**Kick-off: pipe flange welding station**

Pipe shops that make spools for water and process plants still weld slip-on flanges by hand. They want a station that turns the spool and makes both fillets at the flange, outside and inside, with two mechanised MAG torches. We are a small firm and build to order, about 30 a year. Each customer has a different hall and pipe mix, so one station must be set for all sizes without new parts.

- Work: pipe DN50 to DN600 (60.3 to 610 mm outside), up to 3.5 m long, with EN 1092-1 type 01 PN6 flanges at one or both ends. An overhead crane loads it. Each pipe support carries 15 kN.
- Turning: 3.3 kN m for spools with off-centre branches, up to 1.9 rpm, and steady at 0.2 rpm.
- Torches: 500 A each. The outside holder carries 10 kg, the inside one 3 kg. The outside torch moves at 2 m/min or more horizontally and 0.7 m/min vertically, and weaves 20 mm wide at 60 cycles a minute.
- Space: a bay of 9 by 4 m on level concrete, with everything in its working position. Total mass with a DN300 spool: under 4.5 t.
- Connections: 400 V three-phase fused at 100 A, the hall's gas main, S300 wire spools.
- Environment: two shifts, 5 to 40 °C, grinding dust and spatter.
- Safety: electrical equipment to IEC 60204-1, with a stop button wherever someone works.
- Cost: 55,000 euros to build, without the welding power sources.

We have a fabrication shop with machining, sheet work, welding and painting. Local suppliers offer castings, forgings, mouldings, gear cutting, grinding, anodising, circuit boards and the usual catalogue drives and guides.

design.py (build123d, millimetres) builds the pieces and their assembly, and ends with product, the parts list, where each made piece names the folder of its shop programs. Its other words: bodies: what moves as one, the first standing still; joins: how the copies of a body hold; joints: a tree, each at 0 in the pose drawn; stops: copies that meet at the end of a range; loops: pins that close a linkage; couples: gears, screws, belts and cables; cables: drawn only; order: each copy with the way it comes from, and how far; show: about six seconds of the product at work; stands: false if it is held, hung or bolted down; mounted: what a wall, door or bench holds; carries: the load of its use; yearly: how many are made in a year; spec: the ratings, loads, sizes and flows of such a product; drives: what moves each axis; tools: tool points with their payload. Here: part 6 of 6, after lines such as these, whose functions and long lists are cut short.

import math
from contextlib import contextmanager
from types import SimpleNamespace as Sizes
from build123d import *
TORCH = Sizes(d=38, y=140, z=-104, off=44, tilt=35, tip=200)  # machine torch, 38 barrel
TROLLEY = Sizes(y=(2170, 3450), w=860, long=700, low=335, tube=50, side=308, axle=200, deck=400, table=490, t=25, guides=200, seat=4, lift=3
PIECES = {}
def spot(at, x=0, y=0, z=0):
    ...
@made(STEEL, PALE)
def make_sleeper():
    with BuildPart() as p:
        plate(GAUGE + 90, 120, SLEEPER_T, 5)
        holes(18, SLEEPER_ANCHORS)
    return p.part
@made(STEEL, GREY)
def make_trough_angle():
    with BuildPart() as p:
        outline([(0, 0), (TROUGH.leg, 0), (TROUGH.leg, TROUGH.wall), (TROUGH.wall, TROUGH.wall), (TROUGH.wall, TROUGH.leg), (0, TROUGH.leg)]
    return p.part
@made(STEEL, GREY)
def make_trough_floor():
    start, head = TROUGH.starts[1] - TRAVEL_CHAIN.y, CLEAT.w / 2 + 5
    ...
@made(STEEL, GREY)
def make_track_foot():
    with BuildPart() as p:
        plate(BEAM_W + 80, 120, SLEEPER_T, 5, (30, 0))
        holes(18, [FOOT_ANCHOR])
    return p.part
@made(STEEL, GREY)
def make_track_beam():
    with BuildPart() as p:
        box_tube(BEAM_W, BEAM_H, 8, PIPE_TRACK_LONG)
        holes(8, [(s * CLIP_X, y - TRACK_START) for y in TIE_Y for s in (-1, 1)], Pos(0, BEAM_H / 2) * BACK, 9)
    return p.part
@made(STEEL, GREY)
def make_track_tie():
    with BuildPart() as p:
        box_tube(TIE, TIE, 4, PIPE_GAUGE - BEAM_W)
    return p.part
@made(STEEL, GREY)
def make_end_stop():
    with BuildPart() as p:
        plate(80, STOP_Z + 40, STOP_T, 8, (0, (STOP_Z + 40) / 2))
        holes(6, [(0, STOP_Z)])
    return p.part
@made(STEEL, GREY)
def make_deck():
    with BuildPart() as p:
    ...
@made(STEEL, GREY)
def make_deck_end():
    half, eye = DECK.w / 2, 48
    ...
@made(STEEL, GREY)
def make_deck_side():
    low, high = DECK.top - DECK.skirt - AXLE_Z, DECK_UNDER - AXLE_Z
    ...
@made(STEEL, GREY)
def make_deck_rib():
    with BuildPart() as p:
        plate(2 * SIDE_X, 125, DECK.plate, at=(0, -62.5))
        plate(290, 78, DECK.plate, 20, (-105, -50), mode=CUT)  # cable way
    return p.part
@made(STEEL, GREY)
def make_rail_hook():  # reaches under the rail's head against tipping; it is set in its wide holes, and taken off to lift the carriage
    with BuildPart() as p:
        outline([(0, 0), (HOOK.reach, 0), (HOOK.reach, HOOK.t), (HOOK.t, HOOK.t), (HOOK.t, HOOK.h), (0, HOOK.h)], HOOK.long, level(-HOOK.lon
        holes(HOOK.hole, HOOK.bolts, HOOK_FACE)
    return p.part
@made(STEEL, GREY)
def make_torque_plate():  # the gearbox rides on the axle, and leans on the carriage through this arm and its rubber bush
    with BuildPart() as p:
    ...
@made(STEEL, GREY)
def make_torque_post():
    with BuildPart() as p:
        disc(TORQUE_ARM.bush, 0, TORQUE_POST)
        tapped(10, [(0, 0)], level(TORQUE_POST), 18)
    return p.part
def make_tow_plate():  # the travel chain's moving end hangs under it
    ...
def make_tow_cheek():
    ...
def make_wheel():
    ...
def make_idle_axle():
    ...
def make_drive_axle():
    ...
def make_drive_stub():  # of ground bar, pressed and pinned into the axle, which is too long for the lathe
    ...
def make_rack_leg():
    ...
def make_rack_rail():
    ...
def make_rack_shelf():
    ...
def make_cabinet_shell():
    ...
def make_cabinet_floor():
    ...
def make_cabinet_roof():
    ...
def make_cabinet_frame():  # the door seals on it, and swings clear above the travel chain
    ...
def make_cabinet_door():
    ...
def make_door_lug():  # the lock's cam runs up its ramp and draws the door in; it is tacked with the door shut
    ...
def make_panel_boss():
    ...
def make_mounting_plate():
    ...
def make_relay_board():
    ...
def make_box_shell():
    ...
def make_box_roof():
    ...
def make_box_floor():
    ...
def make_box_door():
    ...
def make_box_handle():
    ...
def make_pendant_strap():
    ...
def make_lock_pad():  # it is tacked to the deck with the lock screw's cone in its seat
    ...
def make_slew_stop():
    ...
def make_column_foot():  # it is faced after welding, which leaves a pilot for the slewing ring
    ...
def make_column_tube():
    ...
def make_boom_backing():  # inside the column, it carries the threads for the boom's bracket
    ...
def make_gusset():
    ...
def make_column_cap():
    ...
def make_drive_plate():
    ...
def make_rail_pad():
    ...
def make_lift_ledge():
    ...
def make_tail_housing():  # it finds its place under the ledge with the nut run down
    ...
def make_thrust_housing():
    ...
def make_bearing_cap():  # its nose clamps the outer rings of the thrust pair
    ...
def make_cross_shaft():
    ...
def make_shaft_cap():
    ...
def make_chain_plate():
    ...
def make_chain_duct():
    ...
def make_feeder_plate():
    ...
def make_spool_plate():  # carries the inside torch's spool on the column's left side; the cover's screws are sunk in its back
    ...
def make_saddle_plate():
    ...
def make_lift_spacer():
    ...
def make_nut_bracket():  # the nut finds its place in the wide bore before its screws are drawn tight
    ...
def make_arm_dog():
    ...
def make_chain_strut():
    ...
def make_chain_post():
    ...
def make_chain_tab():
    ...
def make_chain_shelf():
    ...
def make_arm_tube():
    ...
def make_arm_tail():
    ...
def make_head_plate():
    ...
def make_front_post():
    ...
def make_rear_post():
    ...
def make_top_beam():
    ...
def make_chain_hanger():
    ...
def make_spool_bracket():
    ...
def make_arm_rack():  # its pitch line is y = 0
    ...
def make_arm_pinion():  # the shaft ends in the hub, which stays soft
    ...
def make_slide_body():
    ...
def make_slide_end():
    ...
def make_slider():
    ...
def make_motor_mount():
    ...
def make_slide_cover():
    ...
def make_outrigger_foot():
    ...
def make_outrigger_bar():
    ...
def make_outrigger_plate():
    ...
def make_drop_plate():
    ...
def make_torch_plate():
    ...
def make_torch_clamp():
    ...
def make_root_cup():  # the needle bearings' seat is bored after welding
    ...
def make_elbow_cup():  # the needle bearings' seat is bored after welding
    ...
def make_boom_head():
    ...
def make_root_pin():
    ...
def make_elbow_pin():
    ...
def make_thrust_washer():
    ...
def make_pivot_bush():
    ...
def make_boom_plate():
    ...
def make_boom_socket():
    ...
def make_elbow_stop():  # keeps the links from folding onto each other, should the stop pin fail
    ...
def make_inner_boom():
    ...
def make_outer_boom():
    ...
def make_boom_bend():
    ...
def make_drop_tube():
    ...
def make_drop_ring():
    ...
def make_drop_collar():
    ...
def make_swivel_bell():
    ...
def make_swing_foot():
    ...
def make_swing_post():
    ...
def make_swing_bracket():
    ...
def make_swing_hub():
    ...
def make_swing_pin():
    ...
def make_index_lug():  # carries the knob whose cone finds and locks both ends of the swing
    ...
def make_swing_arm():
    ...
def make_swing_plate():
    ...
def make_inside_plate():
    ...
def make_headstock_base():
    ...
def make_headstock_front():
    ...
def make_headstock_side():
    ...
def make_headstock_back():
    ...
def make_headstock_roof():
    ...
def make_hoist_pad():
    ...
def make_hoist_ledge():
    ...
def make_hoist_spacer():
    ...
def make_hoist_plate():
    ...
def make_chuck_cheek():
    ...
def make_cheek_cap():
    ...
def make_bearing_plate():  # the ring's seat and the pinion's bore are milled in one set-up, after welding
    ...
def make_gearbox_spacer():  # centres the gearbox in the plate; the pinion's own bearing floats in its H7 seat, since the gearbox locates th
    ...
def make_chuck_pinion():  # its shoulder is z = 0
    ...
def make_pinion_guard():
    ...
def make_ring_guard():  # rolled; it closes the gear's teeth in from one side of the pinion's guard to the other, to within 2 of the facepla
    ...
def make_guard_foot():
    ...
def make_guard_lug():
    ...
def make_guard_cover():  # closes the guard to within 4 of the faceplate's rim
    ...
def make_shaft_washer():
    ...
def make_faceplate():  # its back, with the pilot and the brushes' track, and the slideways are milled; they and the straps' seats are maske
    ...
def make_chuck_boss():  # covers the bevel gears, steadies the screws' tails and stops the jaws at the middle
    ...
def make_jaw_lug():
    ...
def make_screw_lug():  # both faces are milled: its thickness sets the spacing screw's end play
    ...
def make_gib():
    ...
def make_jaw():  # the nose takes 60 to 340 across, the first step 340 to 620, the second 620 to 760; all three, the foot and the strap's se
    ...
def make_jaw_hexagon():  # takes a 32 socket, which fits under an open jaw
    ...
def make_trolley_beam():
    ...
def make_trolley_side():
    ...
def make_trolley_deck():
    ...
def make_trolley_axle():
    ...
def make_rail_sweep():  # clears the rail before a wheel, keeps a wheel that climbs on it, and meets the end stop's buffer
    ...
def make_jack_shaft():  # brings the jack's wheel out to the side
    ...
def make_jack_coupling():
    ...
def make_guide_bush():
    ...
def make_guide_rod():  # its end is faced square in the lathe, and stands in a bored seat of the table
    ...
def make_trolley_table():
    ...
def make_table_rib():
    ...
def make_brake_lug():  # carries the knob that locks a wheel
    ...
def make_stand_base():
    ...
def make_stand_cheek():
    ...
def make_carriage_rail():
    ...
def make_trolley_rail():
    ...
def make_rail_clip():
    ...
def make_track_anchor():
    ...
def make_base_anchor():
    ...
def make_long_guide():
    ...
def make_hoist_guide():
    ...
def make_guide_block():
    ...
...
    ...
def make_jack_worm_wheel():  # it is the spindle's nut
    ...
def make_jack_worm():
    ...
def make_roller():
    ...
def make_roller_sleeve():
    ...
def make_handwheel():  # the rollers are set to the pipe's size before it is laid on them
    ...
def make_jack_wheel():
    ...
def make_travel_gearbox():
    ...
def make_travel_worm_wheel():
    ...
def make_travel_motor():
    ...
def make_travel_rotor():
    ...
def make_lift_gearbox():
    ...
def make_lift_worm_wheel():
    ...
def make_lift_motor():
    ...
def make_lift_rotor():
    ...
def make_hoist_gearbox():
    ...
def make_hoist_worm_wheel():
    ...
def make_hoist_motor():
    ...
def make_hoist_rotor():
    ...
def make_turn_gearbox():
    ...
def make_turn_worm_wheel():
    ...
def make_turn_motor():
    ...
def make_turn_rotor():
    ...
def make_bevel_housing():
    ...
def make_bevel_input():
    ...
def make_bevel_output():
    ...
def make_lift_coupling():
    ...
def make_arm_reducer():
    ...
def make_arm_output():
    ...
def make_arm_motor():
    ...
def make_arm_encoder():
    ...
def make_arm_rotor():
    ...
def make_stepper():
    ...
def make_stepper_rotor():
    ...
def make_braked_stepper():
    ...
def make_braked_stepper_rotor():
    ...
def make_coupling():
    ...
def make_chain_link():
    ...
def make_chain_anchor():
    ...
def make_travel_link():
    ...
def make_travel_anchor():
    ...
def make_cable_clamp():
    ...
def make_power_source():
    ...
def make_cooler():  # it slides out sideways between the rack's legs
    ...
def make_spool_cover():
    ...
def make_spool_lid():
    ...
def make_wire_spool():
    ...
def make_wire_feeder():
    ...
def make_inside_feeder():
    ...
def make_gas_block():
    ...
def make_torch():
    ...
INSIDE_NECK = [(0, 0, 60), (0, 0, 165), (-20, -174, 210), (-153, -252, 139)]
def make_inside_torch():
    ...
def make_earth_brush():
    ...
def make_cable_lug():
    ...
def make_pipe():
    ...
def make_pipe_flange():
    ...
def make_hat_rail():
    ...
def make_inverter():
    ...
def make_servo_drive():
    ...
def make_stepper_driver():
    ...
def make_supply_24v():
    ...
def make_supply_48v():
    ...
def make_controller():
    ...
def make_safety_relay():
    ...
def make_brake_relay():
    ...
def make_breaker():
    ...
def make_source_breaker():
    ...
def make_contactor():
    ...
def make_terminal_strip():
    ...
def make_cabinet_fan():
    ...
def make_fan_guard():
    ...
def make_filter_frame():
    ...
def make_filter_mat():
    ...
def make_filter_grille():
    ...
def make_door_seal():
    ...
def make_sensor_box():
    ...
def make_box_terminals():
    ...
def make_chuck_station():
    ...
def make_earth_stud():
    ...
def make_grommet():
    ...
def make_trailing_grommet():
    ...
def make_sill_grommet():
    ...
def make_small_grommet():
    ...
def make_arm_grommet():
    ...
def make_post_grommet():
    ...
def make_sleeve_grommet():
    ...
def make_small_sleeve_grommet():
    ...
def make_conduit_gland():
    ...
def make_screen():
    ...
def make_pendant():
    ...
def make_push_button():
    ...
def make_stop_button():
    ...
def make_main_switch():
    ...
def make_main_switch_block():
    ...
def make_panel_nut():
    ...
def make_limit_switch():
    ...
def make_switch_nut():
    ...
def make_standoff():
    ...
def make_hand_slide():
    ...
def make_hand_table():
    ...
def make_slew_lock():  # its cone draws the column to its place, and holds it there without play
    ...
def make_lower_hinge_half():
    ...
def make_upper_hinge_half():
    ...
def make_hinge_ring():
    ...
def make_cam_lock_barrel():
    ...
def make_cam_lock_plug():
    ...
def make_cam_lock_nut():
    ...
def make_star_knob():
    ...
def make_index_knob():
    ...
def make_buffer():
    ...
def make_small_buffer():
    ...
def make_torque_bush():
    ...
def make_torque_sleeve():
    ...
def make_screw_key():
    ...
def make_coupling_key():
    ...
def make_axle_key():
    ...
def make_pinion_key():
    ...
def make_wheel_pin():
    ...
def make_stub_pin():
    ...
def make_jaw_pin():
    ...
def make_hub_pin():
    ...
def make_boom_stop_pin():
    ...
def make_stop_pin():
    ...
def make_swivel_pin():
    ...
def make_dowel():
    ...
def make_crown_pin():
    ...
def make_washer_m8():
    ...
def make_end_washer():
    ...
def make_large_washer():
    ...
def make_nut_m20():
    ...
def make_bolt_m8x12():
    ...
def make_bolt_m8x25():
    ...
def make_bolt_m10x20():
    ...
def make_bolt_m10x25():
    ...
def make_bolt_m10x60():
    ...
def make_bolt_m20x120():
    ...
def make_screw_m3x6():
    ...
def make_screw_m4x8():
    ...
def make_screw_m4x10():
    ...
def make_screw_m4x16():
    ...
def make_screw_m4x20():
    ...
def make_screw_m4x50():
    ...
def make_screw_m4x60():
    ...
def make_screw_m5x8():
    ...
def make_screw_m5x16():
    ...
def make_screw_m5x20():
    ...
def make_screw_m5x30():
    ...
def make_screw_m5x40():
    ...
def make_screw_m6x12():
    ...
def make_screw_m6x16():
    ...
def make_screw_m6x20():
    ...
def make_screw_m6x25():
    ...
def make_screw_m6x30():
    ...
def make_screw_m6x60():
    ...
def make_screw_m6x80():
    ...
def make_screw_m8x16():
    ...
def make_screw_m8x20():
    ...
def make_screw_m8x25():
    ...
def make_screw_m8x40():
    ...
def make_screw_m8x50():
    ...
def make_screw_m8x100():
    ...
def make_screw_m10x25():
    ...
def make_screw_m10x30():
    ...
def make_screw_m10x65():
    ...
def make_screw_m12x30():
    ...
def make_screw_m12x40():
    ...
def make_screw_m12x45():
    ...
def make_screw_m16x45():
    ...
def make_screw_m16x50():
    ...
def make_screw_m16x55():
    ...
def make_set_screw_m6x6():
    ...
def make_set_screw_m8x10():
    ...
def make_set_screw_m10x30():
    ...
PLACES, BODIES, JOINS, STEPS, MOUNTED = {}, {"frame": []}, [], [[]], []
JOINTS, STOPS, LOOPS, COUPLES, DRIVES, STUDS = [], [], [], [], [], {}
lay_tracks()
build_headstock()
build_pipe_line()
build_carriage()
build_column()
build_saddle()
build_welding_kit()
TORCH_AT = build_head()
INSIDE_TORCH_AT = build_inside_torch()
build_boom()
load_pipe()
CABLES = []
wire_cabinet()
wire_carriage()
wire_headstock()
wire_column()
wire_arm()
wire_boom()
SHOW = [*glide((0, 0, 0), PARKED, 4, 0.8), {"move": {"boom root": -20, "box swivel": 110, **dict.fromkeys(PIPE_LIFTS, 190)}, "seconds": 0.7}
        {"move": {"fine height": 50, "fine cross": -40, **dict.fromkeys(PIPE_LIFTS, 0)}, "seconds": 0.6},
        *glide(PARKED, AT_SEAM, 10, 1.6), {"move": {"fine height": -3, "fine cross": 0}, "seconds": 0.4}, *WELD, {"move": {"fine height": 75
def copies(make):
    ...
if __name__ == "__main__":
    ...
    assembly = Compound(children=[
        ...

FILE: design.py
        *copies(make_tow_plate),  # Tow plate
        *copies(make_tow_cheek),  # Tow cheek
        *copies(make_wheel),  # Wheel
        *copies(make_idle_axle),  # Idle axle
        *copies(make_drive_axle),  # Drive axle
        *copies(make_drive_stub),  # Drive stub
        *copies(make_rack_leg),  # Rack leg
        *copies(make_rack_rail),  # Rack rail
        *copies(make_rack_shelf),  # Rack shelf
        *copies(make_cabinet_shell),  # Cabinet shell
        *copies(make_cabinet_floor),  # Cabinet floor
        *copies(make_cabinet_roof),  # Cabinet roof
        *copies(make_cabinet_frame),  # Cabinet frame
        *copies(make_cabinet_door),  # Cabinet door
        *copies(make_door_lug),  # Door lug
        *copies(make_panel_boss),  # Panel boss
        *copies(make_mounting_plate),  # Mounting plate
        *copies(make_relay_board),  # Relay board
        *copies(make_box_shell),  # Box shell
        *copies(make_box_roof),  # Box roof
        *copies(make_box_floor),  # Box floor
        *copies(make_box_door),  # Box door
        *copies(make_box_handle),  # Box handle
        *copies(make_pendant_strap),  # Pendant strap
        *copies(make_lock_pad),  # Lock pad
        *copies(make_slew_stop),  # Slew stop
        *copies(make_column_foot),  # Column foot
        *copies(make_column_tube),  # Column tube
        *copies(make_boom_backing),  # Boom backing
        *copies(make_gusset),  # Gusset
        *copies(make_column_cap),  # Column cap
        *copies(make_drive_plate),  # Drive plate
        *copies(make_rail_pad),  # Rail pad
        *copies(make_lift_ledge),  # Lift ledge
        *copies(make_tail_housing),  # Tail housing
        *copies(make_thrust_housing),  # Thrust housing
        *copies(make_bearing_cap),  # Bearing cap
        *copies(make_cross_shaft),  # Cross shaft
        *copies(make_shaft_cap),  # Shaft cap
        *copies(make_chain_plate),  # Chain plate
        *copies(make_chain_duct),  # Chain duct
        *copies(make_feeder_plate),  # Feeder plate
        *copies(make_saddle_plate),  # Saddle plate
        *copies(make_lift_spacer),  # Lift spacer
        *copies(make_nut_bracket),  # Nut bracket
        *copies(make_arm_dog),  # Arm dog
        *copies(make_chain_strut),  # Chain strut
        *copies(make_chain_post),  # Chain post
        *copies(make_chain_tab),  # Chain tab
        *copies(make_chain_shelf),  # Chain shelf
        *copies(make_arm_tube),  # Arm tube
        *copies(make_arm_tail),  # Arm tail
        *copies(make_head_plate),  # Head plate
        *copies(make_front_post),  # Front post
        *copies(make_rear_post),  # Rear post
        *copies(make_top_beam),  # Top beam
        *copies(make_chain_hanger),  # Chain hanger
        *copies(make_spool_bracket),  # Spool bracket
        *copies(make_spool_plate),  # Spool plate
        *copies(make_arm_rack),  # Arm rack
        *copies(make_arm_pinion),  # Arm pinion
        *copies(make_slide_body),  # Slide body
        *copies(make_slide_end),  # Slide end
        *copies(make_slider),  # Slider
        *copies(make_motor_mount),  # Motor mount
        *copies(make_slide_cover),  # Slide cover
        *copies(make_outrigger_foot),  # Outrigger foot
        *copies(make_outrigger_bar),  # Outrigger bar
        *copies(make_outrigger_plate),  # Outrigger plate
        *copies(make_drop_plate),  # Drop plate
        *copies(make_torch_plate),  # Torch plate
        *copies(make_torch_clamp),  # Torch clamp
        *copies(make_root_cup),  # Root cup
        *copies(make_elbow_cup),  # Elbow cup
        *copies(make_boom_head),  # Boom head
        *copies(make_root_pin),  # Root pin
        *copies(make_elbow_pin),  # Elbow pin
        *copies(make_thrust_washer),  # Thrust washer
        *copies(make_pivot_bush),  # Pivot bush
        *copies(make_boom_plate),  # Boom plate
        *copies(make_boom_socket),  # Boom socket
        *copies(make_elbow_stop),  # Elbow stop
        *copies(make_inner_boom),  # Inner boom
        *copies(make_outer_boom),  # Outer boom
        *copies(make_boom_bend),  # Boom bend
        *copies(make_drop_tube),  # Drop tube
        *copies(make_drop_ring),  # Drop ring
        *copies(make_drop_collar),  # Drop collar
        *copies(make_swivel_bell),  # Swivel bell
        *copies(make_swing_foot),  # Swing foot
        *copies(make_swing_post),  # Swing post
        *copies(make_swing_bracket),  # Swing bracket
        *copies(make_swing_hub),  # Swing hub
        *copies(make_swing_pin),  # Swing pin
        *copies(make_index_lug),  # Index lug
        *copies(make_swing_arm),  # Swing arm
        *copies(make_swing_plate),  # Swing plate
        *copies(make_inside_plate),  # Inside plate
        *copies(make_headstock_base),  # Headstock base
        *copies(make_headstock_front),  # Headstock front
        *copies(make_headstock_side),  # Headstock side
        *copies(make_headstock_back),  # Headstock back
        *copies(make_headstock_roof),  # Headstock roof
        *copies(make_hoist_pad),  # Hoist pad
        *copies(make_hoist_ledge),  # Hoist ledge
        *copies(make_hoist_spacer),  # Hoist spacer
        *copies(make_hoist_plate),  # Hoist plate
        *copies(make_chuck_cheek),  # Chuck cheek
        *copies(make_cheek_cap),  # Cheek cap
        *copies(make_bearing_plate),  # Bearing plate
        *copies(make_gearbox_spacer),  # Gearbox spacer
        *copies(make_chuck_pinion),  # Chuck pinion
        *copies(make_pinion_guard),  # Pinion guard
        *copies(make_ring_guard),  # Ring guard
        *copies(make_guard_foot),  # Guard foot
        *copies(make_guard_lug),  # Guard lug
        *copies(make_guard_cover),  # Guard cover
        *copies(make_shaft_washer),  # Shaft washer
        *copies(make_faceplate),  # Faceplate
        *copies(make_chuck_boss),  # Chuck boss
        *copies(make_jaw_lug),  # Jaw lug
        *copies(make_screw_lug),  # Screw lug
        *copies(make_gib),  # Gib
        *copies(make_jaw),  # Jaw
        *copies(make_jaw_hexagon),  # Jaw hexagon
        *copies(make_trolley_beam),  # Trolley beam
        *copies(make_trolley_side),  # Trolley side
        *copies(make_trolley_deck),  # Trolley deck
        *copies(make_trolley_axle),  # Trolley axle
        *copies(make_rail_sweep),  # Rail sweep
        *copies(make_jack_shaft),  # Jack shaft
        *copies(make_jack_coupling),  # Jack coupling
        *copies(make_guide_bush),  # Guide bush
        *copies(make_guide_rod),  # Guide rod
        *copies(make_trolley_table),  # Trolley table
        *copies(make_table_rib),  # Table rib
        *copies(make_brake_lug),  # Brake lug
        *copies(make_stand_base),  # Stand base
        *copies(make_stand_cheek),  # Stand cheek
        *copies(make_carriage_rail),  # Carriage rail
        *copies(make_trolley_rail),  # Trolley rail
        *copies(make_rail_clip),  # Rail clip
        *copies(make_track_anchor),  # Track anchor
        *copies(make_base_anchor),  # Base anchor
        *copies(make_long_guide),  # Long guide
        *copies(make_hoist_guide),  # Hoist guide
        *copies(make_guide_block),  # Guide block
        *copies(make_fine_guide),  # Fine guide
        *copies(make_fine_block),  # Fine block
        *copies(make_inner_608),  # Inner 608
        *copies(make_outer_608),  # Outer 608
        *copies(make_inner_6205),  # Inner 6205
        *copies(make_outer_6205),  # Outer 6205
        *copies(make_inner_6310),  # Inner 6310
        *copies(make_outer_6310),  # Outer 6310
        *copies(make_needle_bearing),  # Needle bearing
        *copies(make_grease_nipple),  # Grease nipple
        *copies(make_inner_7205),  # Inner 7205
        *copies(make_outer_7205),  # Outer 7205
        *copies(make_lock_nut),  # Lock nut
        *copies(make_axle_bearing),  # Axle bearing
        *copies(make_axle_insert),  # Axle insert
        *copies(make_slew_inner),  # Slew inner
        *copies(make_slew_outer),  # Slew outer
        *copies(make_chuck_inner),  # Chuck inner
        *copies(make_chuck_gear),  # Chuck gear
        *copies(make_lift_screw),  # Lift screw
        *copies(make_lift_nut),  # Lift nut
        *copies(make_lift_safety_nut),  # Lift safety nut
        *copies(make_hoist_screw),  # Hoist screw
        *copies(make_hoist_nut),  # Hoist nut
        *copies(make_hoist_safety_nut),  # Hoist safety nut
        *copies(make_fine_screw),  # Fine screw
        *copies(make_fine_nut),  # Fine nut
        *copies(make_jaw_screw),  # Jaw screw
        *copies(make_jaw_nut),  # Jaw nut
        *copies(make_crown_wheel),  # Crown wheel
        *copies(make_bevel_pinion),  # Bevel pinion
        *copies(make_spacing_screw),  # Spacing screw
        *copies(make_spacing_nut),  # Spacing nut
        *copies(make_jack_housing),  # Jack housing
        *copies(make_jack_spindle),  # Jack spindle
        *copies(make_jack_worm_wheel),  # Jack worm wheel
        *copies(make_jack_worm),  # Jack worm
        *copies(make_roller),  # Roller
        *copies(make_roller_sleeve),  # Roller sleeve
        *copies(make_handwheel),  # Handwheel
        *copies(make_jack_wheel),  # Jack wheel
        *copies(make_travel_gearbox),  # Travel gearbox
        *copies(make_travel_worm_wheel),  # Travel worm wheel
        *copies(make_travel_motor),  # Travel motor
        *copies(make_travel_rotor),  # Travel rotor
        *copies(make_lift_gearbox),  # Lift gearbox
        *copies(make_lift_worm_wheel),  # Lift worm wheel
        *copies(make_lift_motor),  # Lift motor
        *copies(make_lift_rotor),  # Lift rotor
        *copies(make_hoist_gearbox),  # Hoist gearbox
        *copies(make_hoist_worm_wheel),  # Hoist worm wheel
        *copies(make_hoist_motor),  # Hoist motor
        *copies(make_hoist_rotor),  # Hoist rotor

        *copies(make_turn_gearbox),  # Turn gearbox
        *copies(make_turn_worm_wheel),  # Turn worm wheel
        *copies(make_turn_motor),  # Turn motor
        *copies(make_turn_rotor),  # Turn rotor
        *copies(make_bevel_housing),  # Bevel housing
        *copies(make_bevel_input),  # Bevel input
        *copies(make_bevel_output),  # Bevel output
        *copies(make_lift_coupling),  # Lift coupling
        *copies(make_arm_reducer),  # Arm reducer
        *copies(make_arm_output),  # Arm output
        *copies(make_arm_motor),  # Arm motor
        *copies(make_arm_encoder),  # Arm encoder
        *copies(make_arm_rotor),  # Arm rotor
        *copies(make_stepper),  # Stepper
        *copies(make_stepper_rotor),  # Stepper rotor
        *copies(make_braked_stepper),  # Braked stepper
        *copies(make_braked_stepper_rotor),  # Braked stepper rotor
        *copies(make_coupling),  # Coupling
        *copies(make_chain_link),  # Chain link
        *copies(make_chain_anchor),  # Chain anchor
        *copies(make_travel_link),  # Travel link
        *copies(make_travel_anchor),  # Travel anchor
        *copies(make_cable_clamp),  # Cable clamp
        *copies(make_power_source),  # Power source
        *copies(make_cooler),  # Cooler
        *copies(make_spool_cover),  # Spool cover
        *copies(make_spool_lid),  # Spool lid
        *copies(make_wire_spool),  # Wire spool
        *copies(make_wire_feeder),  # Wire feeder
        *copies(make_inside_feeder),  # Inside feeder
        *copies(make_gas_block),  # Gas block
        *copies(make_torch),  # Torch
        *copies(make_inside_torch),  # Inside torch
        *copies(make_earth_brush),  # Earth brush
        *copies(make_cable_lug),  # Cable lug
        *copies(make_pipe),  # Pipe
        *copies(make_pipe_flange),  # Pipe flange
        *copies(make_hat_rail),  # Hat rail
        *copies(make_inverter),  # Inverter
        *copies(make_servo_drive),  # Servo drive
        *copies(make_stepper_driver),  # Stepper driver
        *copies(make_supply_24v),  # Supply 24V
        *copies(make_supply_48v),  # Supply 48V
        *copies(make_controller),  # Controller
        *copies(make_safety_relay),  # Safety relay
        *copies(make_brake_relay),  # Brake relay
        *copies(make_breaker),  # Breaker
        *copies(make_source_breaker),  # Source breaker
        *copies(make_contactor),  # Contactor
        *copies(make_terminal_strip),  # Terminal strip
        *copies(make_cabinet_fan),  # Cabinet fan
        *copies(make_fan_guard),  # Fan guard
        *copies(make_filter_frame),  # Filter frame
        *copies(make_filter_mat),  # Filter mat
        *copies(make_filter_grille),  # Filter grille
        *copies(make_door_seal),  # Door seal
        *copies(make_sensor_box),  # Sensor box
        *copies(make_box_terminals),  # Box terminals
        *copies(make_chuck_station),  # Chuck station
        *copies(make_earth_stud),  # Earth stud
        *copies(make_grommet),  # Grommet
        *copies(make_trailing_grommet),  # Trailing grommet
        *copies(make_sill_grommet),  # Sill grommet
        *copies(make_small_grommet),  # Small grommet
        *copies(make_arm_grommet),  # Arm grommet
        *copies(make_post_grommet),  # Post grommet
        *copies(make_sleeve_grommet),  # Sleeve grommet
        *copies(make_small_sleeve_grommet),  # Small sleeve grommet
        *copies(make_conduit_gland),  # Conduit gland
        *copies(make_screen),  # Screen
        *copies(make_pendant),  # Pendant
        *copies(make_push_button),  # Push button
        *copies(make_stop_button),  # Stop button
        *copies(make_main_switch),  # Main switch
        *copies(make_main_switch_block),  # Main switch block
        *copies(make_panel_nut),  # Panel nut
        *copies(make_limit_switch),  # Limit switch
        *copies(make_switch_nut),  # Switch nut
        *copies(make_standoff),  # Standoff
        *copies(make_hand_slide),  # Hand slide
        *copies(make_hand_table),  # Hand table
        *copies(make_slew_lock),  # Slew lock
        *copies(make_lower_hinge_half),  # Lower hinge half
        *copies(make_upper_hinge_half),  # Upper hinge half
        *copies(make_hinge_ring),  # Hinge ring
        *copies(make_cam_lock_barrel),  # Cam lock barrel
        *copies(make_cam_lock_plug),  # Cam lock plug
        *copies(make_cam_lock_nut),  # Cam lock nut
        *copies(make_star_knob),  # Star knob
        *copies(make_index_knob),  # Index knob
        *copies(make_buffer),  # Buffer
        *copies(make_small_buffer),  # Small buffer
        *copies(make_torque_bush),  # Torque bush
        *copies(make_torque_sleeve),  # Torque sleeve
        *copies(make_screw_key),  # Screw key
        *copies(make_coupling_key),  # Coupling key
        *copies(make_axle_key),  # Axle key
        *copies(make_pinion_key),  # Pinion key
        *copies(make_wheel_pin),  # Wheel pin
        *copies(make_stub_pin),  # Stub pin
        *copies(make_jaw_pin),  # Jaw pin
        *copies(make_hub_pin),  # Hub pin
        *copies(make_boom_stop_pin),  # Boom stop pin
        *copies(make_stop_pin),  # Stop pin
        *copies(make_swivel_pin),  # Swivel pin
        *copies(make_dowel),  # Dowel
        *copies(make_crown_pin),  # Crown pin
        *copies(make_washer_m8),  # Washer M8
        *copies(make_end_washer),  # End washer
        *copies(make_large_washer),  # Large washer
        *copies(make_nut_m20),  # Nut M20
        *copies(make_bolt_m8x12),  # Bolt M8x12
        *copies(make_bolt_m8x25),  # Bolt M8x25
        *copies(make_bolt_m10x20),  # Bolt M10x20
        *copies(make_bolt_m10x25),  # Bolt M10x25
        *copies(make_bolt_m10x60),  # Bolt M10x60
        *copies(make_bolt_m20x120),  # Bolt M20x120
        *copies(make_screw_m3x6),  # Screw M3x6
        *copies(make_screw_m4x8),  # Screw M4x8
        *copies(make_screw_m4x10),  # Screw M4x10
        *copies(make_screw_m4x16),  # Screw M4x16
        *copies(make_screw_m4x20),  # Screw M4x20
        *copies(make_screw_m4x50),  # Screw M4x50
        *copies(make_screw_m4x60),  # Screw M4x60
        *copies(make_screw_m5x8),  # Screw M5x8
        *copies(make_screw_m5x16),  # Screw M5x16
        *copies(make_screw_m5x20),  # Screw M5x20
        *copies(make_screw_m5x30),  # Screw M5x30
        *copies(make_screw_m5x40),  # Screw M5x40
        *copies(make_screw_m6x12),  # Screw M6x12
        *copies(make_screw_m6x16),  # Screw M6x16
        *copies(make_screw_m6x20),  # Screw M6x20
        *copies(make_screw_m6x25),  # Screw M6x25
        *copies(make_screw_m6x30),  # Screw M6x30
        *copies(make_screw_m6x60),  # Screw M6x60
        *copies(make_screw_m6x80),  # Screw M6x80
        *copies(make_screw_m8x16),  # Screw M8x16
        *copies(make_screw_m8x20),  # Screw M8x20
        *copies(make_screw_m8x25),  # Screw M8x25
        *copies(make_screw_m8x40),  # Screw M8x40
        *copies(make_screw_m8x50),  # Screw M8x50
        *copies(make_screw_m8x100),  # Screw M8x100
        *copies(make_screw_m10x25),  # Screw M10x25
        *copies(make_screw_m10x30),  # Screw M10x30
        *copies(make_screw_m10x65),  # Screw M10x65
        *copies(make_screw_m12x30),  # Screw M12x30
        *copies(make_screw_m12x40),  # Screw M12x40
        *copies(make_screw_m12x45),  # Screw M12x45
        *copies(make_screw_m16x45),  # Screw M16x45
        *copies(make_screw_m16x50),  # Screw M16x50
        *copies(make_screw_m16x55),  # Screw M16x55
        *copies(make_set_screw_m6x6),  # Set screw M6x6
        *copies(make_set_screw_m8x10),  # Set screw M8x10
        *copies(make_set_screw_m10x30),  # Set screw M10x30
    ])

product = {
    "name": "Pipe flange welding station",
    "yearly": 30,
    "pieces": PIECES,
    "bodies": BODIES,
    "joins": JOINS,
    "joints": JOINTS,
    "stops": STOPS,
    "loops": LOOPS,
    "couples": COUPLES,
    "drives": DRIVES,
    "tools": [{"on": "Torch-1", "at": spot(TORCH_AT, z=-TORCH.tip), "payload_kg": 10}, {"on": "Inside torch-1", "at": spot(INSIDE_TORCH_AT, *INSIDE_NECK[-1]), "payload_kg": 3}],
    "carries": [{"on": [f"Roller-{k}", f"Roller-{k + 1}"], "newtons": TROLLEY.load} for k in (1, 3)],
    "cables": CABLES,
    "order": STEPS[0],
    "show": SHOW,
    "stands": False,
    "mounted": MOUNTED,
    "spec": {"grams": 4000000, "volts": 400},
}
